Hi, we want a flagship for next year's building-toy range: a brick kit that makes a humanoid robot balancing on two wheels side by side, driven from a phone and playing music from it. Think 30,000 a year, made under contract and sold under our brand to kids from about ten. It should have legs, a head and two arms with toy cannons that don't fire. The arms should swing at least 12 degrees as it drives. The head should tilt 10 degrees each way by hand and stay put.

Standing, it has to fit in 320 mm high, 220 wide and 200 deep, and weigh under 1 kg. I'd like 0.5 m/s on hard floors and thin carpet, 20 mm of clearance under the middle, and enough push to recover from a 10 degree lean. A kid leaning on it with 30 N mustn't break it. Power is 3.7 V nominal, 3.7 W on average, for 0.6 hours of driving. It charges within three hours from our 5 V USB lead, which has a 3.5 x 1.35 mm barrel plug. Indoor use only. It must pass EN 71 and EN IEC 62115, and nothing a child pushes in may reach the battery.

It has to join our existing bricks: 8 mm pitch, 7.8 mm beams, 4.9 mm pin holes with 6.0 x 0.85 mm recesses at both ends, 4.7 mm cross axles with 1.84 mm arms, 4.9 x 1.7 mm studs, bricks 9.6 high and plates 3.2. The child builds it without tools or glue, so anything electrical arrives closed and ready to plug in. Aim for $30 ex works. That's tight, so don't spend money on movement we can get for free.

The designer's answer:

**What the brief fixes**

1. **Load cases.** I budget 830 g, with the centre of mass an estimated 106 mm above the axle.
   - The worst lean is 10° with the wheels blocked, say against a skirting board: 0.83 × 9.81 × 0.106 × sin 10° = 0.15 N·m, or 0.075 N·m a wheel.
   - The 30 N push may land outside one wheel, on a fender beam, and lift the other. The first then carries 30 + 8.1 = 38 N. With the push at the beam's end, 99.9 mm out, this load acts 30 × 99.9 / 38.1 = 79 mm from the robot's middle, on the outer half of the tread.

**Getting the torque into a slim leg**

2. **One small motor a wheel, geared 47.4 to 1.** A size 130 brushed motor is cheap and runs on 3.7 V. It turns at 8,200 rpm and gives 0.0022 N·m rated and 0.0058 stalled.
   - The train is 30/12 × (32/12)³ = 47.4. At 70% efficiency the wheel gets 0.073 N·m rated. It gets 0.135 peak, allowing for 30% voltage loss. The blocked lean is therefore a short-time load.
   - One 32/12 stage fewer would peak at 0.051 N·m and drop the robot.
   - One more would run at 65 rpm, or 0.23 m/s, which is too slow.

3. **Motor at the top of the leg.** The motor and the stages next to it need a head about 40 mm square. Centred on the axle, that would leave 34.4 − 19.9 = 14.5 mm under it. Instead, two 30-tooth idlers carry the drive 36 mm up the leg without changing the ratio. The foot is then only 11.5 mm in radius. On a 68.8 mm tyre it clears the floor by 22.9 mm.

4. **Gears of module 0.6 on 2 mm steel pins.** The output gear's pitch radius is 9 mm, so peak torque puts 0.135 / 0.009 = 15 N on its teeth. The weakest is the 12-tooth pinion that drives the idler: 15 / (4.6 × 0.6 × 0.245) = 22 MPa, a third of acetal's yield near 65; fatigue is to be tested. The motor pinion is PA6.

5. **A case whose halves may shrink unequally.** The gear pins are pressed into the base, which sets their distances. A 0.25% difference between the halves over the 56 mm from first idler to top stage is 0.14 mm. Round lid seats have only 0.04 mm a side and would bind. The lid's seats for both idlers and the first stage are therefore slots, 0.4 mm longer along the leg than they are wide.

**Carrying a wheel on a toy axle**

6. **The wheel axle is polyarylamide with 50% glass.** That load acts 79 − 44 = 35 mm outside the drive's hub. The cross section's modulus is about 6.85 mm³, so the push gives 38 × 35 / 6.85 = 194 MPa. Acetal, used for the shorter axles, yields near 65. PA6-GF30 may not take the push when damp, at some 110 in tension. Polyarylamide costs more, but keeps over 200 when damp.

7. **A spacer between the legs.** The ground pushes up outside the legs and tries to splay them. Three short beams between the drives' heads take that in compression, with 0.2 mm of room at each end and between them.

**Swinging arms without more motors**

8. **A chain from each wheel to a crank.** A servo in each shoulder would add two motors, drivers and leads, which the cost aim rules out. Each wheel axle instead turns a crank 1:1 through a chain, and a 72 mm rod moves the elbow. A stroke of 16 mm on a lever of about 57 mm swings the arm some 16°. One shared crank shaft would lock the wheels together and stop steering, so there are two.

9. **Chain load.** An arm's weight is an estimated 0.02 N·m at the shoulder, so at low speed the rod carries up to 0.02 / 0.050 = 0.4 N, where its lever is shortest, and the chain about the same. One endless TPU moulding carries that. But if a child holds an arm, the motor can pull with 0.135 / 0.0082 = 16 N: the chain must be shown to survive it, or get thicker hinges.

**Standing upright**

10. **Control module on the back.** It offsets the chest and cannons and leaves the centre of mass an estimated 2 mm ahead of the axle. Moved to the middle, its 80 g or so would shift that by 80 × 64 / 830 = 6 mm, and the robot would stand some 4° off upright.

11. **Sensing.** An inertial sensor gives the lean. A six-pole magnet on each motor shaft runs over two Hall latches. That is 12 counts a turn, or 569 a wheel turn: 0.38 mm of travel.

12. **Supply.** A 600 mAh lithium cell would give 0.6 × 3.7 / 3.7 = 0.6 h with no reserve, and fall short as it ages. The cell therefore has 750 mAh: at 1 A and 80% of its capacity it still gives 0.75 × 0.8 / 1 = 0.6 h. It lies in a screwed box whose four pin holes have closed ends, so no pin reaches it.
   - Thin wire could still come in through the module's openings, so a cover guards the cell. It lies on the tray's pin bosses, and the board keeps it down.
   - Under it the cell has 0.5 mm to swell, a tenth of its thickness. Each wire of the cell's lead leaves through a notch of its own and loops above the cover.

   A fuse, a thermistor and a PTC on each motor guard the supply.

**A head that stays where it is put**

13. **Friction pin and built-in stop.** The neck pin has ribs 5.15 mm across in a 4.9 mm hole. The fork's front spacer sits 8 mm ahead of the pivot and meets the post when 8 cos θ = 7.8, at 12.8°. The head's hoses have thin 4.6 mm cores, so that they bend easily.

**Making it at 30,000 a year**

Injection moulding suits nearly every piece, and repeated beams and pins spread the cost of their moulds.
- **Beams, frames, bricks, panels, cases:** ABS. Most walls have 1° of draft. Holes along the pull widen outward from a waist, where the pins grip.
- **Pins and most axles:** acetal, because the prongs must spring. Pins lie in the parting and are cored from their ends.
- **Lenses and cannon barrels:** clear red polycarbonate. Their sockets grip by 0.03 mm against 0.09 in ABS, as polycarbonate cracks under lasting strain.
- **Fairings:** 1.5 mm skins. The cavity forms the polished face. Left and right need their own moulds.
- **Tyres:** natural rubber, pressed and cured on a mandrel, then stretched over the rim's lips.
- **Hoses:** TPE, moulded in their curve.
- **Bought:** motors, magnets, cell, speaker, steel pins, screws, plugs, switch and charging socket. The boards are FR4.

**Cables**

Each motor has one six-core lead: two for the motor and four for its encoder. It leaves the case through a moulded relief and ends in a keyed plug with a grip. The leads of cell and speaker lie in loops, so that board and lid can be plugged beside the tray.

**Assembly**

In the factory:
1. Press the gear pins into the base. Lay in the output gear, idlers and first two stages.
2. Fit the motor with its encoder board, magnet and pinion, then the top stage, which overhangs it. Screw on the lid and press on the hubs.
3. Tape in the cell and lay the cover over it, with each wire in its notch. Plug in the board and speaker, and screw the module shut.

By the child:
1. Build the waist and left uprights, then add the crank carrier with both chains and the left leg.
2. Add the right uprights, leg spacer and right leg.
3. Build the torso from its left wall, with the neck and module. Add its panels and plug in the motors.
4. Add belt, skirt and chest, then fenders, wheels, rods and arms, and last the head.

For service, the wheels pull off, the motor leads unplug, and four screws open the module.

**Check against the brief**

- **Size:** met. 278 mm high with the head tilted, 200 wide over the upper fenders' beams, and about 175 deep with the arms swinging.
- **Mass:** 830 g estimated; to be weighed.
- **Speed:** 173 rpm on 34.4 mm gives 0.62 m/s before load; to be tested on carpet.
- **Clearance:** met, 22.9 mm.
- **10° lean:** peak torque is 1.8 times the need. The control is to be tested. Gear play of about 2.9° at the wheel, or 1.7 mm at the tyre, will make it fidget at rest.
- **30 N push:** to be tested. Outside one wheel it brings the axle to 194 MPa, close to the 200 and more that its polyarylamide keeps when damp; hubs, case and pins are unproven. An arm pushed down soon rests on the trunk, whose side is only 0.2 mm from the arm's panel. That relieves the acetal shoulder axle, but whether the arm holds is unproven.
- **3.7 V:** met. **3.7 W and 0.6 h:** to be tested; by the sum above, the cell still gives 0.6 h when it has aged to 80% of its capacity.
- **Charging:** the plug fits. The jack's 0.5 A is enough to fill 750 mAh within three hours; the time is to be tested.
- **Arms:** met, 16°. The cannons have no spring or shot, so they can't fire.
- **Head:** travel met, 12° each way. Its hold is to be tested, as acetal relaxes with time.
- **Phone control and music:** provided for; radio, sound and the transistor bridges' switching are to be tested on a first sample.
- **Brick fit and building without tools:** the faces are drawn to the brief's sizes; their grip, 0.09 mm on a stud, is to be tried on moulded samples. Drives and module arrive screwed shut, and the child's steps need no tool or glue. The arm panels' pins stand 64 mm apart, where shrinkage may make them stiff to push in; to be tested.
- **Battery out of reach:** met for pins and axles; thin wire pushed through the module's openings is to be tested. The cover bars its way to the cell, but for gaps of up to about 0.5 mm at its edge and round the lead. Thinner wire could pass, so this stays open until the cover has a lip or seal there.
- **EN 71 and EN IEC 62115:** to be tested. Chains and cranks lie open at the back, and need a guard if they can trap a finger.
- **Volume:** the processes suit 30,000 a year.
- **$30:** not costed. Stock motors, chain-driven arms and repeated beams serve it; the many moulds work against it.

There is no stand, so the robot falls over when switched off. The instructions tell the child to lay it down first, and a fall must not break it.

**To do next**

1 to 3 hold up the release of the model that follows.
1. Close the gaps round the cell's cover. Then push thin wire in through each of the module's openings, and see whether any reaches the cell.
2. Tip the robot over, switched off, forward and back onto a hard floor, and look for cracks.
3. Build a leg with a damp axle and load its wheel with 38 N, 35 mm outside the hub. Load an arm with 30 N, then hold it against its stalled motor and watch the chain.
4. Time a drive and a charge.

design.py (build123d, millimetres) builds the pieces and their assembly, and ends with product, the parts list, where each made piece names the folder of its shop programs. Its other words: bodies: what moves as one, the first standing still; joins: how the copies of a body hold; joints: a tree, each at 0 in the pose drawn; loops: pins that close a linkage; couples: gears, screws, belts and cables; rolls: how it runs on the floor; cables: drawn only; order: each copy with the way it comes from, and how far; show: about six seconds of the product at work; along: threaded on before the wire is fixed; slings: cloth or cord fast to two bodies; yearly: how many are made in a year; spec: the ratings, loads, sizes and flows of such a product; drives: what moves each axis; balances: it walks, flies, swims or balances. Part 1 of 3:

FILE: design.py
"""Self-balancing two-wheeled robot, built from a studless brick kit on an 8 mm grid."""

import math
from collections import namedtuple
from contextlib import contextmanager
from functools import cache

from build123d import *


# ---- The building system: the standard faces of studless beams, pins, cross axles and studs
U = 8                                  # hole pitch
HALF = 3.9                             # half a beam's width and thickness
HOLE, RECESS, RECESS_DEPTH = 4.9, 6.0, 0.85
PIN, PIN_LIP, PIN_COLLAR, PIN_BORE, PIN_SLOT, PIN_PRONG = 4.8, 5.5, 5.7, 3.0, 1.0, 6.4
Pad = namedtuple("Pad", "d long wide back")   # a pin's friction rib; back: from the leg's end to its middle
PIN_PAD, NECK_PAD, SMOOTH_PIN = Pad(4.98, 4, 2.4, 3.2), Pad(5.15, 3, 0.6, 3.1), 4.7
CROSS, CROSS_ARM = 4.7, 1.84
CROSS_GRIP, CROSS_FREE, SLEEVE_PLAY = 0.06, 0.1, 0.05   # a cross hole is tight on two tips and clear of the other two
LEAD_IN, FLARE = 0.3, 35               # at the mouths of sockets and on the ends of studs and pegs
STUD, STUD_HIGH, STUD_GRIP, HOSE_GRIP = 4.9, 1.7, 0.09, 0.3
SOCKET = STUD - STUD_GRIP
CLEAR_GRIP = 0.03                      # the sockets of the clear pieces grip lightly, as polycarbonate cracks under lasting strain
PLATE, BRICK, BRICK_HOLE = 3.2, 9.6, 5.8
WALL = 1.5
DRAFT = 1
SLOPE = math.tan(math.radians(DRAFT))
HOLE_DRAFT = 0.6                       # holes along the mould's pull widen outward from their waist
HOLE_SLOPE = math.tan(math.radians(HOLE_DRAFT))

# ---- Wheels
TYRE_R, TYRE_HALF, TRACK = 34.4, 18, 144
RIM_R, RIM_LIP_R, RIM_HALF, SPOKES = 26.2, 27.4, 17, 6
TYRE_BEAD, TYRE_SEAT = RIM_HALF - 1.3, RIM_R - 0.6   # the beads are stretched onto the rim
TREAD_GROOVES, SHOULDER_BLOCKS = (-11.4, -3.8, 3.8, 11.4), 36
DISH_R, DISH_RISE, CAP_R, CAP_GROOVE = 24.2, 4.8, 7.9, 0.6

# ---- Drive unit: X to the rear, Y up, Z along the axle
DRIVE_X = 32
FOOT_R, FOOT_DEPTH, FOOT_STEP, LEG_DEPTH = 11.5, 5.5, 4.5, 7.9   # the hubs are sunk into the foot, below its step
KNEE_Y, KNEE_DEPTH = 44.2, 11.9
HEAD_Y, HEAD_TOP, HEAD_DEPTH, CASE_HALF = 60.2, 99.9, 19.9, 19.9
COVER_AT, COVER, COVER_RISE = (-3.5, 80), (30, 36), 1             # the raised side cover
RIB_PANEL, RIBS, RIB_PITCH = (19, 26), 8, 2.9
LUG_HOLES, KNEE_HOLES, HEAD_HOLES = (16, 24, 32, 40), (48, 56), (64, 72, 80, 88, 96)
CASE_SCREWS = ((-8.3, 27), (8.3, 27), (-15.8, 64.2), (7, 96))
SCREW, SCREW_LENGTH, SCREW_PILOT, SCREW_CLEAR, SCREW_WELL = 2.2, 9.5, 1.75, 2.4, 4.6
SCREW_SEAT = 3.2                                   # under each head, which leaves two diameters of full thread in the boss
SPIGOT_D, SPIGOT_HIGH = 3.8, 1.5                   # on the head's screw bosses; they centre the lid
JOURNAL, JOURNAL_PLAY, JOURNAL_BOSS = 9.0, 0.1, 12
HUB_SEAT, HUB_FLATS, HUB_GRIP, HUB_THICK, HUB_SOCKET, HUB_SKIRT = 8.5, 7.2, 0.08, 3.7, 2.1, 1
MODULE, GEAR_PIN = 0.6, 2                          # gear train
GEAR_PIN_GRIP, GEAR_PIN_ROOM = 0.015, 0.08         # the pins are pressed into the base and slip into the lid
LID_SLOT = 0.4                                     # the lid's far seats are this much longer than wide
BACKLASH, GEAR_PLAY, TIP_ROOM = 0.06, 0.04, 0.5    # teeth and bores together lose 2.9 degrees at the wheel
IDLER_TEETH, PINION_TEETH, WHEEL_TEETH = 30, 12, 32
IDLER_FACE, PINION_FACE, WHEEL_FACE = (-3.3, 1.3), 6.2, 3.4
IDLER_WEB, WHEEL_WEB, GEAR_GATE = 1.6, 1.7, 4      # the gates lie on the sunk webs, clear of the lid's bosses
IDLER_SPAN, STAGE_SPAN = MODULE * IDLER_TEETH, MODULE * (PINION_TEETH + WHEEL_TEETH) / 2
RATIO = IDLER_TEETH / PINION_TEETH * (WHEEL_TEETH / PINION_TEETH) ** 3
IDLERS = [(0, IDLER_SPAN), (0, 2 * IDLER_SPAN)]
FIRST_STAGE = 2 * IDLER_SPAN + MODULE * (IDLER_TEETH + PINION_TEETH) / 2
MOTOR_X = -4
TOP_STAGE = FIRST_STAGE + STAGE_SPAN + math.sqrt(STAGE_SPAN**2 - MOTOR_X**2)
STAGES = [(0, FIRST_STAGE), (0, FIRST_STAGE + STAGE_SPAN), (MOTOR_X, TOP_STAGE)]
STAGE_Z = (-3.7, 0.2, 6.2)
IDLER_PIN, IDLER_PIN_Z, STAGE_PIN, STAGE_PIN_Z = 12, -7, 16, (-7.4, -3.4, 2.6)
MOTOR_AT, MOTOR_FACE = (MOTOR_X, TOP_STAGE + STAGE_SPAN), 10.6
MOTOR_D, MOTOR_FLATS, MOTOR_LENGTH, MOTOR_TAG = 20, 15, 25, 7.5                   # size 130 can
SEAT_DROP = 4.5                                    # of the lid's two side ribs below the motor's axis
MOTOR_SHAFT, SHAFT_FLAT, PINION_AT, PINION_LONG = 2, 1.5, 1.7, 5
MOTOR_RPM, MOTOR_RATED, MOTOR_STALL, GEAR_EFFICIENCY = 8200, 0.0022, 0.0058, 0.7  # at 3.7 V, N m
CELL_SAG = 0.7                                     # of its voltage gets past cell, bridge and PTC with both motors stalled
ENCODER_THICK, ENCODER_TAB, ENCODER_BORE = 1.0, (15.6, 8.6), 3.4
MAGNET_D, MAGNET_THICK, MAGNET_GAP, SENSOR_R = 13, 1.5, 1.7, 5.3   # the pole face runs over the Hall latches and gives them 40 mT
SHAFT_END = -MOTOR_LENGTH - ENCODER_THICK - MAGNET_GAP - MAGNET_THICK
LEAD_D, LEAD_EXIT, LEAD_PADS, RELIEF_WAIST, RELIEF_FLANGE = 3, 14.2, 12.4, 4.6, 6.4

# ---- Control module: X across, Y up, Z from the seam
BOX_AT, BOX_HALF, TRAY_DEPTH, LID_DEPTH = (0, 64, 156), 27.9, 19.9, 16
BOARD_HALF, BOARD_THICK, BOARD_SCREW = 25.5, 1.6, 22
SEAM = 0.2                                         # lid and tray stand apart, so that the screws clamp the board
BLIND_END = WALL + 0.4                             # shuts each pin hole, so that no pin or axle reaches the cell
SOCKET_X, SOCKET_Y, SWITCH_X, JACK_X = 9, -BOX_HALF, 11, -11   # the motor sockets end flush with the wall
CELL_SOCKET, SPEAKER_SOCKET, LAMP_AT = (9, 8), (20.5, 10.4), (0, 22.5)   # the sockets' mouths; the lamps
GUIDE_D, GUIDE_FOOT, WIRE_D = 3, 1.6, 1
CELL_SIZE, CELL_Y, TAPE_THICK = (34, 45, 5), -1.5, 0.8
CELL_ROOF = TRAY_DEPTH - 2 * HALF                  # from the seam to the tops of the tray's pin bosses, which carry the cell's cover
CELL_COVER_HALF, CELL_COVER_THICK = 26, 1
WIRE_NOTCH, WIRE_NOTCH_END = 1.2, 24.8             # one for each wire of the cell, open at the cover's upper edge
SPEAKER_D, SPEAKER_THICK = 36, 8.5

# ---- Panels. A crown is flat, then falls along a radius through an angle, then runs straight on.
# A fall bends the whole crown down toward the panel's end: from start on, along a radius through an angle.
# outline: the taper, as (along, across); hem: the lower edge seen from the side, as (along, height).
Crown, Fall = namedtuple("Crown", "flat radius angle straight"), namedtuple("Fall", "start radius angle")
SHALLOW, DEEP = Crown(3, 20.6, 55, 0), Crown(7, 12.85, 88, 3.4)
Fairing = namedtuple("Fairing", "crown length outline holes boss cross hem", defaults=((),))
FAIRINGS = {
    "Short fairing": Fairing(SHALLOW, 37, ((14, 19.9), (26, 17), (37, 0)), 3, -8, (-2, 20)),
    "Long fairing": Fairing(SHALLOW, 55, ((14, 19.9), (45, 14.5), (55, -1)), 5, -8, None),
    "Short fender": Fairing(DEEP._replace(straight=7), 40, ((24, 19.9), (40, 3)), 3, -12, (0, 0), ((7, -14), (16, -13), (29, -9.5))),
    "Long fender": Fairing(DEEP, 52, ((40, 19.9), (52, 3)), 4, -8, (0, 0), ((7, -10), (16, -9), (46, -3))),
}
BOSS_U, BOSS_V, SIDE_SKIRT_TURN = 12, 16, 20
PANEL_HALF, PANEL_BOSS = 43.9, 32
SHOULDER_CROWN, SHOULDER_FALL, SHOULDER_FRONT = Crown(0, 18.5, 88, 5.4), Fall(16, 28, 45), -51.9
SHOULDER_BOSSES = ((-40, 12), (8, 12))
WAIST_CROWN, WAIST_FALL, WAIST_BOSS = Crown(1, 18, 68, 0), Fall(0, 56, 26), (10, 14)
WAIST_TIP, WAIST_EDGE, WAIST_TAIL = -21, ((-21, 2), (-12, 11.5), (7, 17.6)), (23.5, 9)
FLANK_CROWN, FLANK_HALF = Crown(4, 11.8, 80, 0), 27.9

# ---- Arms and their chain drive
SHOULDER, ARM_X, ARM_PITCH = (-16, 156), 64, 1
ARM_SWING = [-9.6, 6.5]                            # what a turn of the crank gives
ARM_MIDDLE, ELBOW = (4, -12), (60, -28)            # from the shoulder's axis
CRANK_AT, CRANK, ROD = (48, 56), 8, 72
CHAIN_X, CHAIN_TEETH, CHAIN_LINKS = 8, 16, 31
CHAIN_INSIDE, CHAIN_OUTSIDE, CHAIN_HALF = 1.8, 3, 3.7   # from the middle to a link's cheeks, and to the bosses on them
LINK_CHEEK, LINK_BOSS, LINK_ROLLER, LINK_HINGE = (5.3, 4.2, 1.5), 3.4, 1.4, 0.8
LINK_BRIDGE, LINK_BRIDGE_AT = (1.8, 1), (2.1, -1.9)
CANNON_R, CANNON_NOTCHES, DISC_R, BARREL_LENGTH = 20.4, 10, 14.3, 8.2
NOTCH_ROOT, NOTCH_R, NOTCH_FLARE, CANNON_RING = 16, 2, 20, 14.6
CANNON_BACK = 2 * HALF - WALL                      # the teeth stand clear of the arm, on three posts
BRACKET_ENDS, BRACKET_KNEE = ((0, 2 * U), (2 * U, U)), (12, 15)   # from the cannon's axis

# ---- Head and hoses
NECK, NECK_NOD, EYE_X, EYE_Y = (0, 220), 12, 28, -8
EYE_BASE = NECK[1] - BRICK_HOLE - 2 * PLATE
EYE_HIGH = 3 * PLATE + 2 * BRICK
CHEEK, SMALL_CHEEK, ARCH_BAND, ARCH_DEPTH, ARCH_PEG = (EYE_HIGH - 0.1, 10, 9.5), (19, 7, 6.5), 4.2, 6, (11.6, 2.3, 2.4)
RING_R, RING_HIGH, IRIS_R, LENS_R, LENS_SEAT = 11.2, 6.2, 9.4, 7.9, 4.2
HOSE_D, HOSE_RIB, HOSE_PITCH, HOSE_BEND, HOSE_PEG, TUBE_BORE = 7, 1.5, 2.4, 7.5, 5, 4.5
HIP_CORE, HEAD_CORE = 5.4, 4.6                     # the head's hoses are limber, so that the neck's friction outholds them
HIP_HOSE = ((0, 0), (20, 0), (20, -11.5), (11, -20.5), (11, -32), (-8, -32))
HEAD_HOSE_AT = (16, 12, EYE_BASE + PLATE)
HEAD_HOSE = ((0, 0), (10, 0), (21, 17), (47, 17), (47, 8))   # down, and to the rear

X, Y, Z = Vector(1, 0, 0), Vector(0, 1, 0), Vector(0, 0, 1)
LOW = (Align.CENTER, Align.CENTER, Align.MIN)


def polar(r, degrees):
    return r * math.cos(math.radians(degrees)), r * math.sin(math.radians(degrees))


# =====================================================================================================
# Features that the pieces share
# =====================================================================================================

# A hole is a "pin" hole recessed at both ends, a "cross" hole, or a pin hole across the mould's pull whose
# inner recess is a channel: open downward in a "wall", right through in a "bar". Its axis points outward.
# A "case" hole opens into a groove in the case's wall. mouths: the ends of a cross hole that have a lead-in.
Hole = namedtuple("Hole", "at axis kind turn length waist mouths", defaults=("pin", 0, 2 * HALF, 0, (-1, 1)))


def hole_place(hole):
    across = X if abs(hole.axis.Z) > 0.5 else Z
    return Location(Plane(hole.at, x_dir=across, z_dir=hole.axis)) * Rot(0, 0, hole.turn)


def cross_section():
    with BuildSketch() as section:
        Rectangle(U, CROSS_ARM)
        Rectangle(CROSS_ARM, U)
        Circle(CROSS / 2, mode=Mode.INTERSECT)
    return section.sketch


def cross_hole(play=0.0):
    """It grips one pair of the axle's tips, so that its wall springs oval and isn't stretched: some 10 N slide it.
    The flanks fit without play where they drive, and have play in a thin sleeve."""
    with BuildSketch() as hole:
        for across, turn in ((CROSS + CROSS_FREE, 0), (CROSS - CROSS_GRIP, 90)):
            with BuildSketch(mode=Mode.PRIVATE) as arm:
                Rectangle(U, CROSS_ARM + play, rotation=turn)
                Circle(across / 2, mode=Mode.INTERSECT)
            add(arm.sketch)
    return hole.sketch


def lead_in(section, mouth=0.0, way=-1):
    """The flared mouth of a socket that opens along Z at that height."""
    with BuildPart() as flare:
        extrude(Pos(0, 0, mouth - way * LEAD_IN) * section, LEAD_IN, dir=Z * way, taper=-FLARE)
    return flare.part


@cache
def core_pin(kind, length, waist, mouths, along_pull):
    """The room of one hole, along Z. It is narrowest at its waist, where a pin's ribs grip."""
    end, floor = length / 2 + 0.1, length / 2 - RECESS_DEPTH
    with BuildPart() as pin:
        if kind == "cross":
            section = cross_hole(0 if along_pull else SLEEVE_PLAY)
            for way in (-1, 1):
                extrude(Pos(0, 0, waist) * section, end - way * waist, dir=Z * way, taper=-HOLE_DRAFT * along_pull)
            add([lead_in(section, way * end, way) for way in mouths])
        else:
            slope = HOLE_SLOPE * along_pull
            outer = [(HOLE / 2, 0), (HOLE / 2 + slope * floor, floor), (RECESS / 2, floor), (RECESS / 2 + slope * (end - floor), end), (0, end)]
            inner = [(r, -z) for r, z in reversed(outer[1:])] if kind == "pin" else [(0, -floor - 0.4), (HOLE / 2 + slope * floor, -floor - 0.4)]
            with BuildSketch(Plane.XZ):
                Polygon(*inner, *outer, align=None)
            revolve(axis=Axis.Z)
    return pin.part


def drafted(x0, x1, y0, y1, z0, z1, r=0.0, edge=0.0):
    """A block of that size at z0, drafted toward z1, with upright corners r and an edge radius at z1."""
    way = 1 if z1 > z0 else -1
    with BuildPart() as part:
        with BuildSketch(Plane(((x0 + x1) / 2, (y0 + y1) / 2, z0), x_dir=X, z_dir=Z * way)):
            RectangleRounded(abs(x1 - x0), abs(y1 - y0), r) if r else Rectangle(abs(x1 - x0), abs(y1 - y0))
        extrude(amount=abs(z1 - z0), taper=DRAFT)
        if edge:
            fillet(part.edges().group_by(Axis.Z)[-1 if way > 0 else 0], edge)
    return part.part


def post(x, y, d, z0, z1, slope=SLOPE):
    """A round post of diameter d at z0, drafted toward z1."""
    plane, high = Plane((x, y, z0), x_dir=X, z_dir=Z if z1 > z0 else -Z), abs(z1 - z0)
    return Solid.make_cone(d / 2, d / 2 - slope * high, high, plane) if slope else Solid.make_cylinder(d / 2, high, plane)


def rod(x, y, d, z0, z1):
    return post(x, y, d, z0, z1, 0)


def stud(x, y, z, d=STUD, high=STUD_HIGH):
    return Pos(x, y, z) * turned((0, 0), (d / 2, 0), (d / 2, high - LEAD_IN), (d / 2 - LEAD_IN, high), (0, high))


def stud_socket(x, y, deep, grip=STUD_GRIP):
    """Four flat lands grip the stud, so that the socket's wall bends and isn't stretched."""
    with BuildSketch() as section:
        RectangleRounded(STUD - grip, STUD - grip, 1.8)
    with BuildPart() as socket:
        extrude(section.sketch, deep)
        add(lead_in(section.sketch))
    return Pos(x, y, 0) * socket.part


def crush_peg(x, y, hole, length):
    """A peg under z = 0, whose four corners bite into a round hole."""
    flats = round(0.9 * hole, 1)
    return Pos(x, y, 0) * Rot(180, 0, 0) * (stud(0, 0, 0, hole + STUD_GRIP, length) & Solid.make_box(flats, flats, length, Plane((-flats / 2, -flats / 2, 0))))


def channels(hole):
    """The inner recess of a hole across the pull."""
    c, deep = Vector(hole.at) - hole.axis * (HALF - RECESS_DEPTH + 0.55), 0.62
    a, b = (deep, RECESS / 2 + 0.06) if abs(hole.axis.X) > 0.5 else (RECESS / 2 + 0.06, deep)
    spans = {"wall": [(-HALF - 0.2, PIN_COLLAR / 2 + 0.05)], "bar": [(-HALF - 0.2, 0), (HALF + 0.2, 0)]}.get(hole.kind, [])
    return [drafted(c.X - a, c.X + a, c.Y - b, c.Y + b, c.Z + z0, c.Z + z1) for z0, z1 in spans]


def cut(*tools):
    add(list(tools), mode=Mode.SUBTRACT)


def bore(holes):
    cut(*[hole_place(h) * core_pin(h.kind, h.length, h.waist, h.mouths, abs(h.axis.Z) > 0.5) for h in holes])
    if recesses := [c for h in holes for c in channels(h)]:
        cut(*recesses)


def turned(*points, axis=Axis.Z):
    """A solid of revolution from (radius, z) points, or (x, radius) about X."""
    with BuildPart() as part:
        with BuildSketch(Plane.XZ if axis == Axis.Z else Plane.XY) as section:
            with BuildLine():
                Polyline(*points, close=True)
            make_face()
        revolve(section.sketch, axis=axis)
    return part.part


@cache
def tooth_ring(teeth, module, addendum=1):
    """Involute teeth at 20 degrees, with a gap on +X."""
    pitch = module * teeth / 2
    base, tip, root = pitch * math.cos(math.radians(20)), pitch + addendum * module, pitch - 1.2 * module
    involute = lambda r: math.sqrt(max(r * r / base**2 - 1, 0)) - math.acos(min(base / r, 1))
    half = lambda r: math.degrees((math.pi * module - BACKLASH) / (4 * pitch) + involute(pitch) - involute(r))
    flank, step = (max(base, root), (max(base, root) + tip) / 2, tip), 360 / teeth
    with BuildLine() as tooth:
        for side in (-1, 1):
            ThreePointArc(*[polar(r, side * half(r)) for r in flank])
            if root < base:
                Line(polar(root, side * half(base)), polar(base, side * half(base)))
        Line(polar(tip, -half(tip)), polar(tip, half(tip)))
        Line(polar(root, half(flank[0])), polar(root, step - half(flank[0])))
    return Face(Wire([edge.rotate(Axis.Z, (k + 0.5) * step) for k in range(teeth) for edge in tooth.edges()]))


# =====================================================================================================
# Beams, frames and connectors
# =====================================================================================================

def row(count, axis=X):
    return [Hole(axis * (U * k), Z) for k in range(count)]


def beam_body(*arms, half=HALF):
    """Arms (holes, degrees) that start at the origin, parted in the middle."""
    with BuildPart() as body:
        for count, angle in arms:
            with BuildSketch():
                with Locations(polar(U * (count - 1) / 2, angle)):
                    SlotCenterToCenter(U * (count - 1), 2 * HALF, rotation=angle)
            extrude(amount=half, both=True, taper=DRAFT)
    return body.part


BEAM_LENGTHS = (1, 2, 3, 4, 5, 7, 9, 11, 13)
FRAME_X, FRAME_Y = 3 * U, 2 * U
HOLES = {f"Beam {n}": row(n) for n in BEAM_LENGTHS}
HOLES |= {
    "Thin beam": [Hole(X * (U * k), Z, length=HALF) for k in range(5)],
    "Crank": [Hole(X * 0, Z, "cross"), Hole(X * U, Z)],
    "Bent beam 2x4": row(4) + [Hole(Y * U, Z, "cross")],
    "Bent beam 3x5": row(5) + row(3, Y)[1:],
    "Tee beam": row(3) + row(3, -X)[1:] + row(3, Y)[1:],
    "Bracket": [Hole(Vector(*point), Z, length=HALF) for point in (*BRACKET_ENDS, BRACKET_KNEE)],
    "Cross block": [Hole(X * 0, Z), Hole(X * U, Y), Hole(X * 2 * U, Z)],
    "End cross block": [Hole(X * 0, Y), Hole(X * U, Z), Hole(X * 2 * U, Z)],
    "Frame": [Hole(Vector(x, s * FRAME_Y, 0), Z) for x in (-FRAME_X, -U, U, FRAME_X) for s in (-1, 1)]
    + [Hole(Vector(x, s * FRAME_Y, 0), Y * s, "bar") for x in (-2 * U, 0, 2 * U) for s in (-1, 1)]
    + [Hole(Vector(s * FRAME_X, y, 0), X * s, "bar") for y in (-U, 0, U) for s in (-1, 1)],
    "Bush": [Hole(X * 0, X, "cross")],
    "Pin with eye": [Hole(X * 0, Z, "cross")],
    "Axle with eye": [Hole(X * 0, Z)],
    **dict.fromkeys(("Rod end", "Angle connector"), [Hole(X * 0, Z), Hole(X * U, X, "cross", mouths=(1,))]),
    "Axle joiner": [Hole(X * 0, X, "cross", length=2 * U - 0.2)],
}


def make_beam(count):
    with BuildPart() as beam:
        add(beam_body((count, 0)) if count > 1 else eye())
        bore(HOLES[f"Beam {count}"])
    return beam.part


def make_thin_beam():
    with BuildPart() as beam:
        add(beam_body((5, 0), half=HALF / 2))
        bore(HOLES["Thin beam"])
    return beam.part


def make_crank():
    with BuildPart() as crank:
        add(beam_body((2, 0)))
        bore(HOLES["Crank"])
    return crank.part


def make_bent_beam(short, long):
    with BuildPart() as beam:
        add(beam_body((long, 0), (short, 90)))
        bore(HOLES[f"Bent beam {short}x{long}"])
    return beam.part


def make_tee_beam():
    with BuildPart() as beam:
        add([Pos(-2 * U, 0, 0) * beam_body((5, 0)), beam_body((3, 90))])
        bore(HOLES["Tee beam"])
    return beam.part


def make_bracket():
    """A thin bent beam that follows the end of an arm's curved panel."""
    arms = [Vector(*end) - Vector(*BRACKET_KNEE) for end in BRACKET_ENDS]
    with BuildPart() as bracket:
        add(Pos(*BRACKET_KNEE) * beam_body(*[(1 + arm.length / U, math.degrees(math.atan2(arm.Y, arm.X))) for arm in arms], half=HALF / 2))
        bore(HOLES["Bracket"])
    return bracket.part


def make_cross_block():
    with BuildPart() as block:
        add(beam_body((3, 0)))
        bore(HOLES["Cross block"])
    return block.part


def make_end_cross_block():
    with BuildPart() as block:
        add(beam_body((3, 0)))
        add([drafted(-HALF, U / 2, -HALF, HALF, 0, z) for z in (-HALF, HALF)])
        bore(HOLES["End cross block"])
    return block.part


def make_frame():
    with BuildPart() as frame:
        for z in (-HALF, HALF):
            add(drafted(-FRAME_X - HALF, FRAME_X + HALF, -FRAME_Y - HALF, FRAME_Y + HALF, 0, z, HALF))
        cut(*[drafted(HALF - FRAME_X, FRAME_X - HALF, HALF - FRAME_Y, FRAME_Y - HALF, z, 0, 0.5) for z in (-HALF, HALF)])
        bore(HOLES["Frame"])
    return frame.part


def make_bush():
    flange, waist = 3.7, 3.35
    with BuildPart() as bush:
        half = [(2.3, waist), (2.7, flange), (HALF, flange), (HALF, 0)]
        add(turned(*half, *[(-x, r) for x, r in reversed(half)], axis=Axis.X))
        bore(HOLES["Bush"])
    return bush.part


def eye():
    return turned((0, -HALF), (HALF - HALF * SLOPE, -HALF), (HALF, 0), (HALF - HALF * SLOPE, HALF), (0, HALF))


def sleeve():
    """The socket of an axle connector, along X."""
    return turned((0, 0), (0, 3.3), (10.4, 3.3), (10.8, 3.7), (U + HALF, 3.7), (U + HALF, 0), axis=Axis.X)


def make_rod_end():
    with BuildPart() as end:
        add([eye(), sleeve()])
        bore(HOLES["Rod end"])
    return end.part


def make_angle_connector():  # its second arm is a cross peg, not a socket
    with BuildPart() as connector:
        add([eye(), sleeve(), Rot(0, 0, 135) * eye_neck(), Rot(0, 0, 135) * axle_bar(3, U + HALF)])
        bore(HOLES["Angle connector"])
    return connector.part


def make_axle_joiner():
    half = [(U - 1.4, 3.45), (U - 1.2, 3.7), (U - 0.1, 3.7), (U - 0.1, 0)]
    with BuildPart() as joiner:
        add(turned(*half, *[(-x, r) for x, r in reversed(half)], axis=Axis.X))
        bore(HOLES["Axle joiner"])
    return joiner.part


# =====================================================================================================
# Pins and cross axles, along X. PEGS lists what each offers to a hole: (from, to, kind).
# =====================================================================================================

AXLE_LENGTHS = {"Axle 2": 2, "Axle 3": 3, "Crank axle": 3.5, "Axle 4": 4, "Axle 6": 6, "Axle 11": 11}
PEGS = {name: [(-U * n / 2, U * n / 2, "cross")] for name, n in AXLE_LENGTHS.items()}
PEGS |= {
    "Pin": [(-U, U, "pin")], "Smooth pin": [(-U, U, "pin")],
    **dict.fromkeys(("Long pin", "Neck pin"), [(-U, 0, "pin"), (0, U, "pads"), (U, 2 * U, "pin")]),
    "Short pin": [(-U / 2, U, "pin")], "Stud pin": [(0, U, "pin")], "Axle pin": [(0, U, "pin"), (-U, 0, "cross")],
    "Pin with eye": [(U / 2, 1.5 * U, "pin")], "Axle with eye": [(U / 2, 1.5 * U, "cross")],
}
PIN_STEP = RECESS_DEPTH


def pin_pads(pad, x):
    """Two opposed friction ribs along the leg, with their middle at x."""
    d, long, wide, _ = pad
    return Solid.make_cylinder(d / 2, long, Plane.YZ.offset(x - long / 2)) & Solid.make_box(long, 2 * d, wide, Plane((x - long / 2, -d, -wide / 2)))


def pin_leg(length, shank=PIN, pad=PIN_PAD):
    """One end of a pin from the middle of its collar. Its two prongs spring into the far recess; their lips lead in at 30 degrees and let go at 45."""
    tip, r = length - 0.1, shank / 2
    crest = length - (0.7 if shank == PIN else 0.65)  # a smooth pin's lips run clear of the recess's floor
    lip = turned((crest - 0.5, 0), (crest - 0.5, r - 0.5), (crest, r), (crest + 0.05, r), (tip, r - 0.36), (tip, 0), axis=Axis.X)
    with BuildPart() as leg:
        add(turned((0, 0), (0, PIN_COLLAR / 2), (PIN_STEP, PIN_COLLAR / 2), (PIN_STEP, r), (tip - 0.3, r), (tip, r - 0.12), (tip, 0), axis=Axis.X))
        add([Pos(0, s * (PIN_LIP / 2 - r), 0) * lip for s in (-1, 1)])
        if pad:  # along the prongs, which are springs, and in a long pin's middle third, which has no lip
            add([pin_pads(pad, x) for x in [length - pad.back] + [U / 2] * (length > U)])
        add(Solid.make_cylinder(PIN_BORE / 2, length, Plane.YZ), mode=Mode.SUBTRACT)
        with BuildSketch():
            with Locations((length, 0)):
                SlotOverall(2 * PIN_PRONG, PIN_SLOT) if length >= U else SlotOverall(2 * length - 0.6, 1.8)
        extrude(amount=HALF, both=True, mode=Mode.SUBTRACT)
    return leg.part


def axle_bar(x0, x1):
    with BuildPart() as bar:
        extrude(Plane.YZ.offset(x0) * cross_section(), x1 - x0)
        add(turned((x0, 0), (x0, 1.9), (x0 + 0.6, 2.5), (x1 - 0.6, 2.5), (x1, 1.9), (x1, 0), axis=Axis.X), mode=Mode.INTERSECT)
    return bar.part


def collar():
    return turned((-PIN_STEP, 0), (-PIN_STEP, PIN_COLLAR / 2), (0, PIN_COLLAR / 2), (0, 0), axis=Axis.X)


def make_pin(shank=PIN, pad=PIN_PAD):
    with BuildPart() as pin:
        add(pin_leg(U, shank, pad))
        mirror(about=Plane.YZ)
    return pin.part


def make_long_pin(pad=PIN_PAD, window=PIN_SLOT):
    """A window makes leaf springs of its middle third."""
    with BuildPart() as pin:
        add([pin_leg(2 * U, pad=pad), Rot(0, 0, 180) * pin_leg(U, pad=pad)])
        with BuildSketch():
            with Locations((U / 2 + 0.3, 0)):
                SlotOverall(6.6, window)
        extrude(amount=HALF, both=True, mode=Mode.SUBTRACT)
    return pin.part


def make_neck_pin():
    """A long pin with high pads and a wide window. The pads reach toward the roots of the prongs, so that they hold the head after the acetal has relaxed."""
    return make_long_pin(NECK_PAD, 2.4)


def make_short_pin():
    with BuildPart() as pin:
        add([pin_leg(U), Rot(0, 0, 180) * pin_leg(U / 2 + 0.05, pad=None)])
    return pin.part


def make_stud_pin():
    with BuildPart() as pin:
        add([pin_leg(U), Rot(0, -90, 0) * stud(0, 0, 0)])
        cut(Solid.make_cylinder(PIN_BORE / 2, STUD_HIGH, Plane.YZ.offset(-STUD_HIGH)))
    return pin.part


def make_axle_pin():
    with BuildPart() as pin:
        add([pin_leg(U), Pos(PIN_STEP, 0, 0) * collar(), axle_bar(0.1 - U, 0.6)])
    return pin.part


def eye_neck():
    return turned((0, 0), (0, 3.3), (U / 2, 3.3), (U / 2, 0), axis=Axis.X)


def make_pin_with_eye():
    with BuildPart() as pin:
        add([eye(), eye_neck(), Pos(U / 2, 0, 0) * pin_leg(U)])
        bore(HOLES["Pin with eye"])
    return pin.part


def make_axle_with_eye():
    with BuildPart() as axle:
        add([eye(), eye_neck(), axle_bar(3, U + HALF)])
        bore(HOLES["Axle with eye"])
    return axle.part


def make_axle(name):
    half = U * AXLE_LENGTHS[name] / 2 - 0.1
    with BuildPart() as axle:
        add(axle_bar(-half, half))
    return axle.part


# =====================================================================================================
# Fairings and panels: X along the rib, Y across, Z outward
# =====================================================================================================

def crown_points(crown, inset=0.0):
    """Start, start of the bend, its middle, its end, and the lower edge."""
    bend = [Vector(crown.flat, HALF - crown.radius) + Vector(*polar(crown.radius - inset, 90 - a)) for a in (0, crown.angle / 2, crown.angle)]
    return [Vector(inset * SLOPE - HALF, HALF - inset), *bend, bend[-1] + Vector(*polar(crown.straight, -crown.angle))]


def crown_section(crown, wall=None):
    """The skin, or without a wall all that lies under it."""
    with BuildSketch(Plane.YZ) as section:
        with BuildLine():
            lines = [crown_points(crown)] + ([crown_points(crown, wall)] if wall else [])
            for p in lines:
                Line(p[0], p[1])
                ThreePointArc(*p[1:4])
                if crown.straight:
                    Line(p[3], p[4])
            if wall:
                Line(lines[0][0], lines[1][0])
                Line(lines[0][4], lines[1][4])
            else:
                Polyline(p[4], (p[4].X, -3 * U), (p[0].X, -3 * U), p[0])
        make_face()
    return section.sketch


def crown_solid(crown, x0, x1, wall=None):
    with BuildPart() as solid:
        extrude(Pos(x0, 0, 0) * crown_section(crown, wall), x1 - x0, dir=X)
    return solid.part


def fall_axis(fall):
    return Axis((fall.start, 0, HALF - fall.radius), Y)


def arched_crown(crown, x0, fall, wall=None):
    with BuildPart() as solid:
        add(crown_solid(crown, x0, fall.start, wall))
        revolve(Pos(fall.start, 0, 0) * crown_section(crown, wall), fall_axis(fall), fall.angle)
    return solid.part


def trim_plane(crown):
    """A taper is cut about square to the skin."""
    lean = math.radians(crown.angle / 2 - 4)
    return Plane((0, 0, 0), x_dir=X, z_dir=(0, math.sin(lean), math.cos(lean)))


def on_skin(crown, u, v):
    """A point of the skin, as it lies in the plane of the taper."""
    height = HALF - crown.radius + math.sqrt(max(crown.radius**2 - max(v - crown.flat, 0) ** 2, 0))
    return u, trim_plane(crown).to_local_coords(Vector(u, v, height)).Y


def trim(form):
    """What is cut away to taper a fairing."""
    edge = trim_plane(form.crown).to_local_coords(Vector(0, *tuple(crown_points(form.crown)[4])[:2])).Y + 0.2
    outline = [(form.outline[0][0], edge)] + [on_skin(form.crown, u, v) for u, v in form.outline[1:]]
    with BuildPart() as waste:
        with BuildSketch(trim_plane(form.crown)):
            Polygon(*outline, (form.length + U, outline[-1][1] - 2), (form.length + U, edge + U), (outline[0][0], edge + U), align=None)
        extrude(amount=4 * U, both=True)
        with BuildSketch():
            Polygon((form.length - 3.5, -HALF - 1), (form.length + 1, -HALF - 1), (form.length + 1, -0.4), align=None)
        extrude(amount=U, both=True)
        if form.hem:
            with BuildSketch(Plane.XZ):
                Polygon((form.hem[0][0] - 0.5, -3 * U), *form.hem, (form.hem[-1][0], -3 * U), align=None)
            extrude(amount=4 * U, both=True)
    return waste.part


def end_draft(x, way, deep=20):
    return drafted(x + way * deep * SLOPE, x - way * 20, -4 * U, 4 * U, HALF - deep, HALF + 1)


def boss(x, middle, y=BOSS_V):
    return post(x, y, 2 * HALF + 0.8, HALF, middle - HALF)


def dimple(x, middle, y=BOSS_V):
    return post(x, y, RECESS + 0.1, middle + HALF, HALF + 1, -SLOPE)


def fairing_holes(form):
    holes = [Hole(X * (U / 2), -X, "wall")] + [Hole(X * (BOSS_U + U * k), -Y, "wall") for k in range(form.holes)]
    holes += [Hole(Vector(BOSS_U, BOSS_V, form.boss), Z)]
    return holes + ([Hole(Vector(U / 2, U, form.cross[0]), -X, "cross", form.cross[1], mouths=(1,))] if form.cross else [])


def mirrored(hole):
    flip = lambda v: Vector(v.X, -v.Y, v.Z)
    return hole._replace(at=flip(hole.at), axis=flip(hole.axis), turn=-hole.turn)


HANDED = {name: fairing_holes(form) for name, form in FAIRINGS.items()} | {
    "Shoulder panel": [Hole(X * (U * k), -Y, "wall") for k in range(-6, 3)] + [Hole(Vector(x, y, -U), Z) for x, y in SHOULDER_BOSSES],
    "Waist fairing": [Hole(Vector(x, 0, z), -Y, "wall") for x, z in ((-2 * U, 0), (-U, 0), (0, 0), (0, -U))] + [Hole(Vector(*WAIST_BOSS, -U), Z)],
}
for name, holes in HANDED.items():
    HOLES[f"{name} A"], HOLES[f"{name} B"] = holes, [mirrored(h) for h in holes]
HOLES["Flank panel"] = [Hole(X * (U * k), Z) for k in range(-3, 4)]
PANEL_END = 5 * U
HOLES["Curved panel"] = (
    [Hole(X * (U * k), -Y, "wall") for k in range(-4, 5)] + [Hole(Vector(s * PANEL_BOSS, BOSS_V, -U), Z) for s in (-1, 1)]
    + [Hole(Vector(s * PANEL_END, y, z), X * s, "wall") for s in (-1, 1) for y, z in ((0, 0), (BOSS_V, -U))])
HOLES["Flat panel"] = (
    [Hole(Vector(s * PANEL_END, U * k, 0), X * s, "wall") for s in (-1, 1) for k in range(-2, 3)]
    + [Hole(Vector(U * k, s * 2 * U, 0), Y * s, "wall") for s in (-1, 1) for k in (-3, -2, 2, 3)]
    + [Hole(Vector(a * PANEL_BOSS, b * 2 * U, 0), Z) for a in (-1, 1) for b in (-1, 1)] + [Hole(Vector(ARM_MIDDLE[0], s * ARM_MIDDLE[1], 0), Z, "cross") for s in (-1, 1)])


def make_fairing(name, hand="A"):
    form, start = FAIRINGS[name], U / 2 - HALF
    with BuildPart() as fittings:
        add(drafted(-1, BOSS_U + U * (form.holes - 1) + HALF, -HALF, HALF, HALF, -HALF, 0.5))
        if form.crown == SHALLOW:  # the bevel lets it turn beside its neighbour
            with BuildSketch(Plane.YZ):
                Polygon((-HALF - 0.5, -0.4), (-HALF - 0.5, -HALF - 0.2), (-2.3, -HALF - 0.2), align=None)
            extrude(amount=form.length, both=True, mode=Mode.SUBTRACT)
        if form.cross:
            add(drafted(-1, U / 2 + HALF, HALF - 0.6, U + 3.5, HALF, form.cross[0] - 3.4, 0.5))
        add(boss(BOSS_U, form.boss))
        add(crown_solid(form.crown, -1, form.length), mode=Mode.INTERSECT)
    with BuildPart() as fairing:
        add(crown_solid(form.crown, -1, form.length, WALL))
        cut(trim(form))
        add(fittings.part)
        cut(end_draft(start, 1), dimple(BOSS_U, form.boss))
        bore(fairing_holes(form))
        if hand == "B":
            mirror(about=Plane.XZ, mode=Mode.REPLACE)
    return fairing.part


def make_shoulder_panel(hand):
    """X runs to the rear, where the crown falls away."""
    start = SHOULDER_FRONT - 1
    with BuildPart() as fittings:
        add([drafted(start, 2 * U + HALF, -HALF, HALF, HALF, -HALF), *[boss(x, -U, y) for x, y in SHOULDER_BOSSES]])
        add(arched_crown(SHOULDER_CROWN, start, SHOULDER_FALL), mode=Mode.INTERSECT)
    with BuildPart() as panel:
        add([arched_crown(SHOULDER_CROWN, start, SHOULDER_FALL, WALL), fittings.part])
        cut(end_draft(SHOULDER_FRONT, 1, 3 * U), *[dimple(x, -U, y) for x, y in SHOULDER_BOSSES])
        split(bisect_by=Plane.XY.offset(crown_points(SHOULDER_CROWN, WALL)[4].Y))
        bore(HANDED["Shoulder panel"])
        if hand == "B":
            mirror(about=Plane.XZ, mode=Mode.REPLACE)
    return panel.part


def make_waist_fairing(hand):
    """Pointed in front, it widens and sweeps down to the rear. A lug under the rib takes its second pin."""
    start, (x, y) = WAIST_TIP - 1, WAIST_BOSS
    with BuildPart() as fittings:
        add([drafted(-2 * U - HALF, HALF, -HALF, HALF, HALF, -HALF), drafted(-HALF - 0.2, HALF + 0.2, -HALF, HALF, HALF, -U - HALF), boss(x, -U, y)])
        add(arched_crown(WAIST_CROWN, start, WAIST_FALL), mode=Mode.INTERSECT)
    with BuildPart() as fairing:
        add(arched_crown(WAIST_CROWN, start, WAIST_FALL, WALL))
        with BuildSketch(trim_plane(WAIST_CROWN)):
            with BuildLine():
                edge = [on_skin(WAIST_CROWN, u, v) for u, v in WAIST_EDGE]
                ThreePointArc(*edge)
                Polyline(edge[2], (edge[2][0], 4 * U), (start - U, 4 * U), (start - U, -U), (WAIST_TIP, -U), edge[0])
            make_face()
        extrude(amount=4 * U, both=True, mode=Mode.SUBTRACT)
        add(fittings.part)
        with BuildSketch(Plane.XY.offset(U)):
            with Locations((WAIST_TAIL[0], crown_points(WAIST_CROWN)[4].X + 0.5)):
                RectangleRounded(8 * U, 4 * U, WAIST_TAIL[1], align=Align.MAX)
        extrude(amount=-4 * U, taper=DRAFT, mode=Mode.INTERSECT)
        cut(dimple(x, -U, y), *channels(Hole(Z * -HALF, -Y, "wall")))
        bore(HANDED["Waist fairing"])
        if hand == "B":
            mirror(about=Plane.XZ, mode=Mode.REPLACE)
    return fairing.part


def make_flank_panel():
    reach = FLANK_HALF + 1
    with BuildPart() as panel:
        add([crown_solid(FLANK_CROWN, -reach, reach, WALL), drafted(-reach, reach, -HALF, HALF, HALF, -HALF)])
        cut(*[end_draft(-s * FLANK_HALF, s) for s in (-1, 1)])
        bore(HOLES["Flank panel"])
    return panel.part


def make_curved_panel():
    reach = PANEL_HALF + 1
    with BuildPart() as fittings:
        add(drafted(-reach, reach, -HALF, HALF, HALF, -HALF))
        for s in (-1, 1):
            add(drafted(s * (PANEL_BOSS - HALF - 0.2), s * reach, BOSS_V - HALF - 0.2, BOSS_V + U, HALF, -U - HALF, 0.5))
        add(crown_solid(DEEP, -reach, reach), mode=Mode.INTERSECT)
    with BuildPart() as panel:
        add([crown_solid(DEEP, -reach, reach, WALL), fittings.part])
        cut(*[end_draft(-s * PANEL_HALF, s) for s in (-1, 1)], *[dimple(s * PANEL_BOSS, -U) for s in (-1, 1)])
        bore(HOLES["Curved panel"])
    return panel.part


def make_flat_panel():
    side = 2 * U + HALF
    with BuildPart() as panel:
        add(drafted(-PANEL_HALF, PANEL_HALF, -side, side, -HALF, HALF, 1))
        cut(drafted(HALF - PANEL_END, PANEL_END - HALF, HALF - 2 * U, 2 * U - HALF, -HALF, HALF - WALL, 0.5))
        cut(drafted(-BOSS_U + 0.2, BOSS_U - 0.2, WALL - side, side - WALL, -HALF, HALF - WALL, 0.5))
        add([post(h.at.X, h.at.Y, 7.4, HALF, -HALF) for h in HOLES["Flat panel"] if h.kind == "cross"])
        bore(HOLES["Flat panel"])
    return panel.part


# =====================================================================================================
# Bricks, plates and the head
# =====================================================================================================

GRIP_HIGH = 1.9


def grid(long, wide):
    return [(U * (i - (long - 1) / 2), U * (j - (wide - 1) / 2)) for i in range(long) for j in range(wide)]


def brick_shell(long, wide, high, studs=True):
    """Walls, roof and studs; the studs below are gripped between the walls and the tubes or pins."""
    a, b = U * (long - 1) / 2, U * (wide - 1) / 2
    grip, roof = SOCKET / 2, max(high - WALL, GRIP_HIGH)
    with BuildPart() as shell:
        add(drafted(-a - HALF, a + HALF, -b - HALF, b + HALF, 0, high, 0.3))
        Box(2 * (a + grip), 2 * (b + grip), GRIP_HIGH, align=LOW, mode=Mode.SUBTRACT)
        if roof > GRIP_HIGH:
            cut(drafted(-a - grip, a + grip, -b - grip, b + grip, GRIP_HIGH, roof))
        if wide > 1:
            add([rod(x, y, U * math.sqrt(2) - SOCKET, 0, roof) for x, y in grid(long - 1, wide - 1)])
            cut(*[rod(x, y, TUBE_BORE, 0, roof) for x, y in grid(long - 1, wide - 1)])
        else:
            add([rod(x, 0, U - SOCKET, 0, GRIP_HIGH) for x, _ in grid(long - 1, 1)])
            if roof > GRIP_HIGH:
                add([post(x, 0, U - SOCKET, GRIP_HIGH, roof, -SLOPE) for x, _ in grid(long - 1, 1)])
        if studs:
            add([stud(x, y, high) for x, y in grid(long, wide)])
    return shell.part


for count in (2, 6):
    HOLES[f"Holed brick {count}"] = [Hole(Vector(x, 0, BRICK_HOLE), Y) for x, _ in grid(count - 1, 1)]


def make_plate(long=6, wide=4, studs=True):
    with BuildPart() as plate:
        add(brick_shell(long, wide, PLATE, studs))
    return plate.part


def make_brick(count):
    with BuildPart() as brick:
        add(brick_shell(count, 1, BRICK))
    return brick.part


def make_holed_brick(count):
    with BuildPart() as brick:
        add(brick_shell(count, 1, BRICK))
        for hole in HOLES[f"Holed brick {count}"]:
            add(drafted(hole.at.X - 3.45, hole.at.X + 3.45, -3, 3, BRICK - 1, GRIP_HIGH))
        bore(HOLES[f"Holed brick {count}"])
    return brick.part


def make_belt_plate():
    with BuildPart() as plate:
        add(drafted(-2.5 * U - HALF, 2.5 * U + HALF, -HALF, HALF, 0, PLATE, 0.3))
        cut(*[stud_socket(x, 0, GRIP_HIGH) for x, _ in grid(5, 1)])
        add([stud(x, 0, PLATE) for x, _ in grid(6, 1)])
    return plate.part


def make_grille():
    with BuildPart() as grille:
        add(brick_shell(2, 1, PLATE - 0.2, studs=False))
        with Locations((0, 0, PLATE - 0.2)), GridLocations(3.5, 0, 5, 1):
            Box(1.5, 7.6, 1, align=LOW)
    return grille.part


def make_buckle():
    with BuildPart() as buckle:
        add(brick_shell(2, 1, PLATE))
        cut(*[rod(x, 0, 3, PLATE, PLATE + STUD_HIGH) for x, _ in grid(2, 1)])
    return buckle.part


def bow(size, inset=0.0):
    """The rounded outline of a cheek brick: X along its base, Y outward."""
    wide, high, radius = size
    with BuildSketch() as outline:
        Rectangle(wide - 2 * inset, high - inset, align=(Align.CENTER, Align.MIN))
        fillet(outline.vertices().group_by(Axis.Y)[-1], radius - inset)
    return outline.sketch


CHEEK_SOCKET = NECK[1] - EYE_BASE - EYE_HIGH / 2


def cheek_room(size, inset):
    with BuildPart() as room:
        extrude(Plane.XZ * bow(size, inset), U, both=True)
        add(drafted(-size[0], size[0], inset - HALF, HALF - inset, 0, size[1]), mode=Mode.INTERSECT)
    return room.part


def make_cheek(size=CHEEK):
    socket = CHEEK_SOCKET if size == CHEEK else 0
    with BuildPart() as cheek:
        add(cheek_room(size, 0))
        cut(cheek_room(size, WALL))
        add(drafted(socket - 3.7, socket + 3.7, -3, 3, size[1] - 1, 0))
        cut(stud_socket(socket, 0, GRIP_HIGH), post(socket, 0, SOCKET - 0.2, GRIP_HIGH, size[1] - WALL))
        if size == CHEEK:
            with BuildSketch(Plane.XZ):
                with Locations([(s * ARCH_PEG[0], ARCH_PEG[1]) for s in (-1, 1)]):
                    Circle(ARCH_PEG[2] / 2)
            extrude(amount=U, both=True, mode=Mode.SUBTRACT)
    return cheek.part


def make_arch():
    with BuildPart() as arch:
        extrude(bow(CHEEK), ARCH_DEPTH, taper=DRAFT)
        extrude(Pos(0, -1, ARCH_DEPTH) * bow((CHEEK[0], CHEEK[1] + 1, CHEEK[2]), ARCH_BAND).rotate(Axis.Y, 180), ARCH_DEPTH, taper=DRAFT, mode=Mode.SUBTRACT)
        fillet([e for e in arch.edges().group_by(Axis.Z)[-1] if e.center().Y > 0.2], 1.6)
        add([crush_peg(s * ARCH_PEG[0], *ARCH_PEG[1:], 2) for s in (-1, 1)])
    return arch.part


def make_eye_ring():
    with BuildPart() as ring:
        add(turned((0, 0), (RING_R - 1, 0), (RING_R, WALL), (RING_R - 0.1, RING_HIGH), (IRIS_R + 0.1, RING_HIGH), (IRIS_R, WALL),
                   (STUD / 2 + 0.4, WALL), (STUD / 2 + 0.3, LENS_SEAT), (0, LENS_SEAT)))
        fillet(ring.edges().group_by(Axis.Z)[-1], 0.7)
        add(stud(0, 0, LENS_SEAT))
        cut(post(0, 0, 2.6, LENS_SEAT + STUD_HIGH, WALL))
        add([crush_peg(s * BRICK / 2, 0, HOLE, 2.9) for s in (-1, 1)])
        cut(*[rod(s * BRICK / 2, 0, 2.6, 0, -2.9) for s in (-1, 1)])
    return ring.part


def make_iris():
    """It lies in the eye ring, and the lens keeps it there."""
    high = LENS_SEAT - WALL - 0.1
    with BuildPart() as iris:
        add(rod(0, 0, 2 * IRIS_R - 0.2, 0, high))
        cut(rod(0, 0, 12.6, 0, high))
    return iris.part

def dome(radius, rise, wall, flat):
    """A shallow shell that stands on its rim."""
    with BuildPart() as shell:
        with BuildSketch(Plane.XZ):
            with BuildLine():
                TangentArc((flat, rise), (radius, wall * 0.8), tangent=(1, 0))
                TangentArc((flat, rise - wall), (radius - 1.2, 0), tangent=(1, 0))
                Polyline((radius, wall * 0.8), (radius, 0), (radius - 1.2, 0))
                Polyline((flat, rise), (0, rise), (0, rise - wall), (flat, rise - wall))
            make_face()
        revolve(axis=Axis.Z)
    return shell.part


def make_lens():
    with BuildPart() as lens:
        add([dome(LENS_R, 3.6, 1.3, 1), rod(0, 0, 7.2, 0, 2.5)])
        cut(stud_socket(0, 0, 2.1, CLEAR_GRIP))
    return lens.part


def make_round_plate():
    with BuildPart() as plate:
        add([post(0, 0, 14, 0, PLATE), stud(0, 0, PLATE)])
        cut(stud_socket(0, 0, GRIP_HIGH), turned((3.7, 0), (5.6, 0), (5.6, GRIP_HIGH), (3.7, GRIP_HIGH)))
    return plate.part


def ribbed_hose(corners, core):
    """A rib closes each end."""
    rib = turned((0, -HOSE_RIB / 2), (core / 2 - 0.3, -HOSE_RIB / 2), (HOSE_D / 2, -0.35), (HOSE_D / 2, 0.35), (core / 2 - 0.3, HOSE_RIB / 2), (0, HOSE_RIB / 2))
    with BuildPart() as hose:
        with BuildLine() as line:
            FilletPolyline(*corners, radius=HOSE_BEND)
        with BuildSketch(Plane.YZ):
            Circle(core / 2)
        path = line.wire()
        sweep(path=path)
        gaps = round((path.length - 2) / HOSE_PITCH)
        places = [(1 + k * (path.length - 2) / gaps) / path.length for k in range(gaps + 1)]
        add([Location(Plane(path @ t, x_dir=Z, z_dir=path % t)) * rib for t in places])
    return hose.part


def hose_peg(d=HOLE + HOSE_GRIP, length=HOSE_PEG):
    """It points to -X, from the middle of the end rib."""
    return turned((1, 0), (1, d / 2), (0.5 - length, d / 2), (-length, d / 2 - 0.5), (-length, 0), axis=Axis.X)


def make_hip_hose():  # solid and moulded in its curve
    with BuildPart() as hose:
        add([ribbed_hose(HIP_HOSE, HIP_CORE), *[Pos(*end) * hose_peg() for end in (HIP_HOSE[0], HIP_HOSE[-1])]])
    return hose.part


def make_head_hose():  # solid and moulded in its curve
    """A stud for the underside of the head, and a peg for the torso's frame; the loop between them bends as the head nods."""
    with BuildPart() as hose:
        add([ribbed_hose(HEAD_HOSE, HEAD_CORE), hose_peg(SOCKET + HOSE_GRIP, STUD_HIGH), Pos(*HEAD_HOSE[-1]) * Rot(0, 0, 90) * hose_peg()])
    return hose.part


# =====================================================================================================
# Cannons
# =====================================================================================================

HOLES["Cannon wheel"] = [Hole(Z * HALF, Z, "cross")] + [Hole(Vector(s * U, 0, HALF), Z) for s in (-1, 1)]
HOLES["Cannon disc"] = [Hole(Z * (HALF / 2), Z, "cross", length=HALF)]


def cannon_notches():
    """The flared notches round the rim, and a hole in two opposite teeth."""
    step, centre = 360 / CANNON_NOTCHES, Vector(NOTCH_ROOT + NOTCH_R, 0)
    flank = centre + Vector(*polar(NOTCH_R, 90 + NOTCH_FLARE))
    mouth = flank + Vector(*polar(U, NOTCH_FLARE))
    with BuildPart() as notch:
        with BuildSketch(Plane.XY.offset(CANNON_BACK)):
            with BuildLine():
                ThreePointArc(flank, (NOTCH_ROOT, 0), (flank.X, -flank.Y))
                Polyline(flank, mouth, (mouth.X, -mouth.Y), (flank.X, -flank.Y))
            make_face()
        extrude(amount=U, taper=-DRAFT)
    return ([Rot(0, 0, step * (k + 0.5)) * notch.part for k in range(CANNON_NOTCHES)]
            + [post(*polar(CANNON_R - 2.2, 2 * step + turn), 1.6, CANNON_BACK, CANNON_RING, -SLOPE) for turn in (0, 180)])


def make_cannon_wheel():
    face, ring = 2 * HALF, DISC_R + 0.2
    with BuildPart() as wheel:
        add(turned((0, face), (ring, face), (ring + 0.1, CANNON_RING), (ring + 1.2, CANNON_RING), (ring + 1.3, face + 2),
                   (CANNON_R - 0.05, face + 0.8), (CANNON_R, CANNON_BACK), (0, CANNON_BACK)))
        add([post(x, 0, 2 * HALF + 0.3, face, 0) for x in (-U, 0, U)])
        cut(*cannon_notches())
        bore(HOLES["Cannon wheel"])
    return wheel.part


def make_cannon_disc():
    with BuildPart() as disc:
        add(post(0, 0, 2 * DISC_R, 0, HALF))
        cut(*[Pos(0, 0, HALF) * Rot(180, 0, 0) * stud_socket(*polar(U, 60 * k), HALF) for k in range(6)])
        bore(HOLES["Cannon disc"])
    return disc.part


def make_barrel():
    """A round brick; its open end is the muzzle."""
    roof = BARREL_LENGTH - 1.3
    with BuildPart() as barrel:
        add(turned((SOCKET / 2 - 0.1, 0), (3.55, 0), (3.55, 1.3), (3.95, 1.3), (3.83, BARREL_LENGTH), (0, BARREL_LENGTH), (0, roof), (SOCKET / 2 - 0.22, roof)))
        add(stud(0, 0, BARREL_LENGTH))
        cut(stud_socket(0, 0, GRIP_HIGH, CLEAR_GRIP), rod(0, 0, 2.6, roof, BARREL_LENGTH + STUD_HIGH))
    return barrel.part


# =====================================================================================================
# Wheels and chains
# =====================================================================================================

HUB_PLATE_Z = -4
HOLES["Rim"] = [Hole(Z * (HUB_PLATE_Z - U / 2), Z, "cross", length=U + 2 * HALF, waist=U / 2)] + [Hole(Vector(*polar(U, 60 * k), HUB_PLATE_Z), Z) for k in range(SPOKES)]
HOLES["Wheel dish"] = [Hole(Z * 0, Z, "cross", length=7.2, waist=3.6, mouths=(-1,))]
HOLES["Chain gear"] = [Hole(Z * 0, Z, "cross")]


def make_tyre():
    bead, seat, step = TYRE_BEAD, TYRE_SEAT, 360 / SHOULDER_BLOCKS
    half = [(TYRE_R, 0), (TYRE_R, 11.5), (TYRE_R - 0.4, 15), (TYRE_R - 1.5, 17.3), (31, TYRE_HALF), (28.2, 17.6), (RIM_LIP_R + 0.3, bead), (seat, bead),
            (seat, bead - 2.6), (28.6, bead - 2.4), (29.6, 15.1), (30.8, 15), (TYRE_R - 2.8, 12.6), (TYRE_R - 2.8, 0)]
    with BuildPart() as tyre:
        add(turned(*half[1:-1], *[(r, -z) for r, z in reversed(half[1:-1])]))
        cut(*[turned((TYRE_R - 0.6, z - 0.3), (TYRE_R + 1, z - 0.8), (TYRE_R + 1, z + 0.8), (TYRE_R - 0.6, z + 0.3)) for z in TREAD_GROOVES])
        with BuildPart(mode=Mode.PRIVATE) as notches:  # a long one from the outer groove, and a short one that ends in a hook
            for turn, start in ((0, TREAD_GROOVES[-1]), (step / 2, 14)):
                with BuildSketch(Plane.XZ.rotated((0, 0, turn))):
                    Polygon((TYRE_R + 1, start), (TYRE_R + 1, 19), (30.2, 19), (30.2, 17.3), (31.2, 17.3), (32.4, 16.6), (TYRE_R - 1.1, 14.7), (TYRE_R - 0.8, start), align=None)
                extrude(amount=0.6, both=True)
            add(Rot(0, 0, step / 2) * Solid.make_box(2, 2.2, 0.9, Plane((TYRE_R - 0.9, -0.6, 13.3))))
        cut(*[Rot(flip, 0, step * k) * notches.part for k in range(SHOULDER_BLOCKS) for flip in (0, 180)])
    return tyre.part


def make_rim():
    inside = RIM_R - 1.7
    with BuildPart() as rim:
        add(turned((inside, HUB_PLATE_Z), (inside + 0.35, RIM_HALF), (RIM_LIP_R, RIM_HALF), (RIM_LIP_R, RIM_HALF - 1.2), (RIM_R, RIM_HALF - 1.2),
                   (RIM_R, 1.2 - RIM_HALF), (RIM_LIP_R, 1.2 - RIM_HALF), (RIM_LIP_R, -RIM_HALF), (inside + 0.25, -RIM_HALF)))
        for way in (-1, 1):
            end = HUB_PLATE_Z + way * HALF
            add([post(0, 0, 3 * U, HUB_PLATE_Z, end)] + [Rot(0, 0, 60 * k + 30) * drafted(11, inside + 0.8, -1.9, 1.9, HUB_PLATE_Z, end) for k in range(SPOKES)])
        add(post(0, 0, 7.8, HUB_PLATE_Z, HUB_PLATE_Z - U - HALF))
        bore(HOLES["Rim"])
    return rim.part


def make_wheel_dish():
    with BuildPart() as dish:
        add([dome(DISH_R, DISH_RISE, 1.4, 5), post(0, 0, 7.6, DISH_RISE - 0.6, -3.6), stud(0, 0, DISH_RISE - 0.7, high=STUD_HIGH + 0.7)])
        bore(HOLES["Wheel dish"])
    return dish.part


def make_hub_cap():
    with BuildPart() as cap:
        add([rod(0, 0, 2 * (CAP_R - CAP_GROOVE), 0, CAP_GROOVE), rod(0, 0, 2 * CAP_R, CAP_GROOVE, PLATE)])
        fillet(cap.edges().group_by(Axis.Z)[-1], 0.5)
        cut(stud_socket(0, 0, GRIP_HIGH), turned((3.7, 0), (CAP_R - WALL, 0), (CAP_R - WALL, GRIP_HIGH), (3.7, GRIP_HIGH)))
    return cap.part


def make_chain_gear():
    with BuildPart() as gear:
        extrude(tooth_ring(CHAIN_TEETH, 1, 0.9), 1.5, both=True)
        add(eye())
        bore(HOLES["Chain gear"])
    return gear.part


# The linkage as it stands: the elbow follows from the arm's pitch, the crank from the rod, the wheel from the chain.
ELBOW_AT = Vector(*SHOULDER) + Vector(*ELBOW).rotate(Axis.Z, ARM_PITCH)
REACH = ELBOW_AT - Vector(*CRANK_AT)
CRANK_ANGLE = math.degrees(math.atan2(REACH.Y, REACH.X) + math.acos((CRANK**2 + REACH.length**2 - ROD**2) / (2 * CRANK * REACH.length)))
CRANK_PIN = Vector(*CRANK_AT) + Vector(*polar(CRANK, CRANK_ANGLE))
ROD_LEAN = math.degrees(math.atan2(CRANK_PIN.X - ELBOW_AT.X, ELBOW_AT.Y - CRANK_PIN.Y))
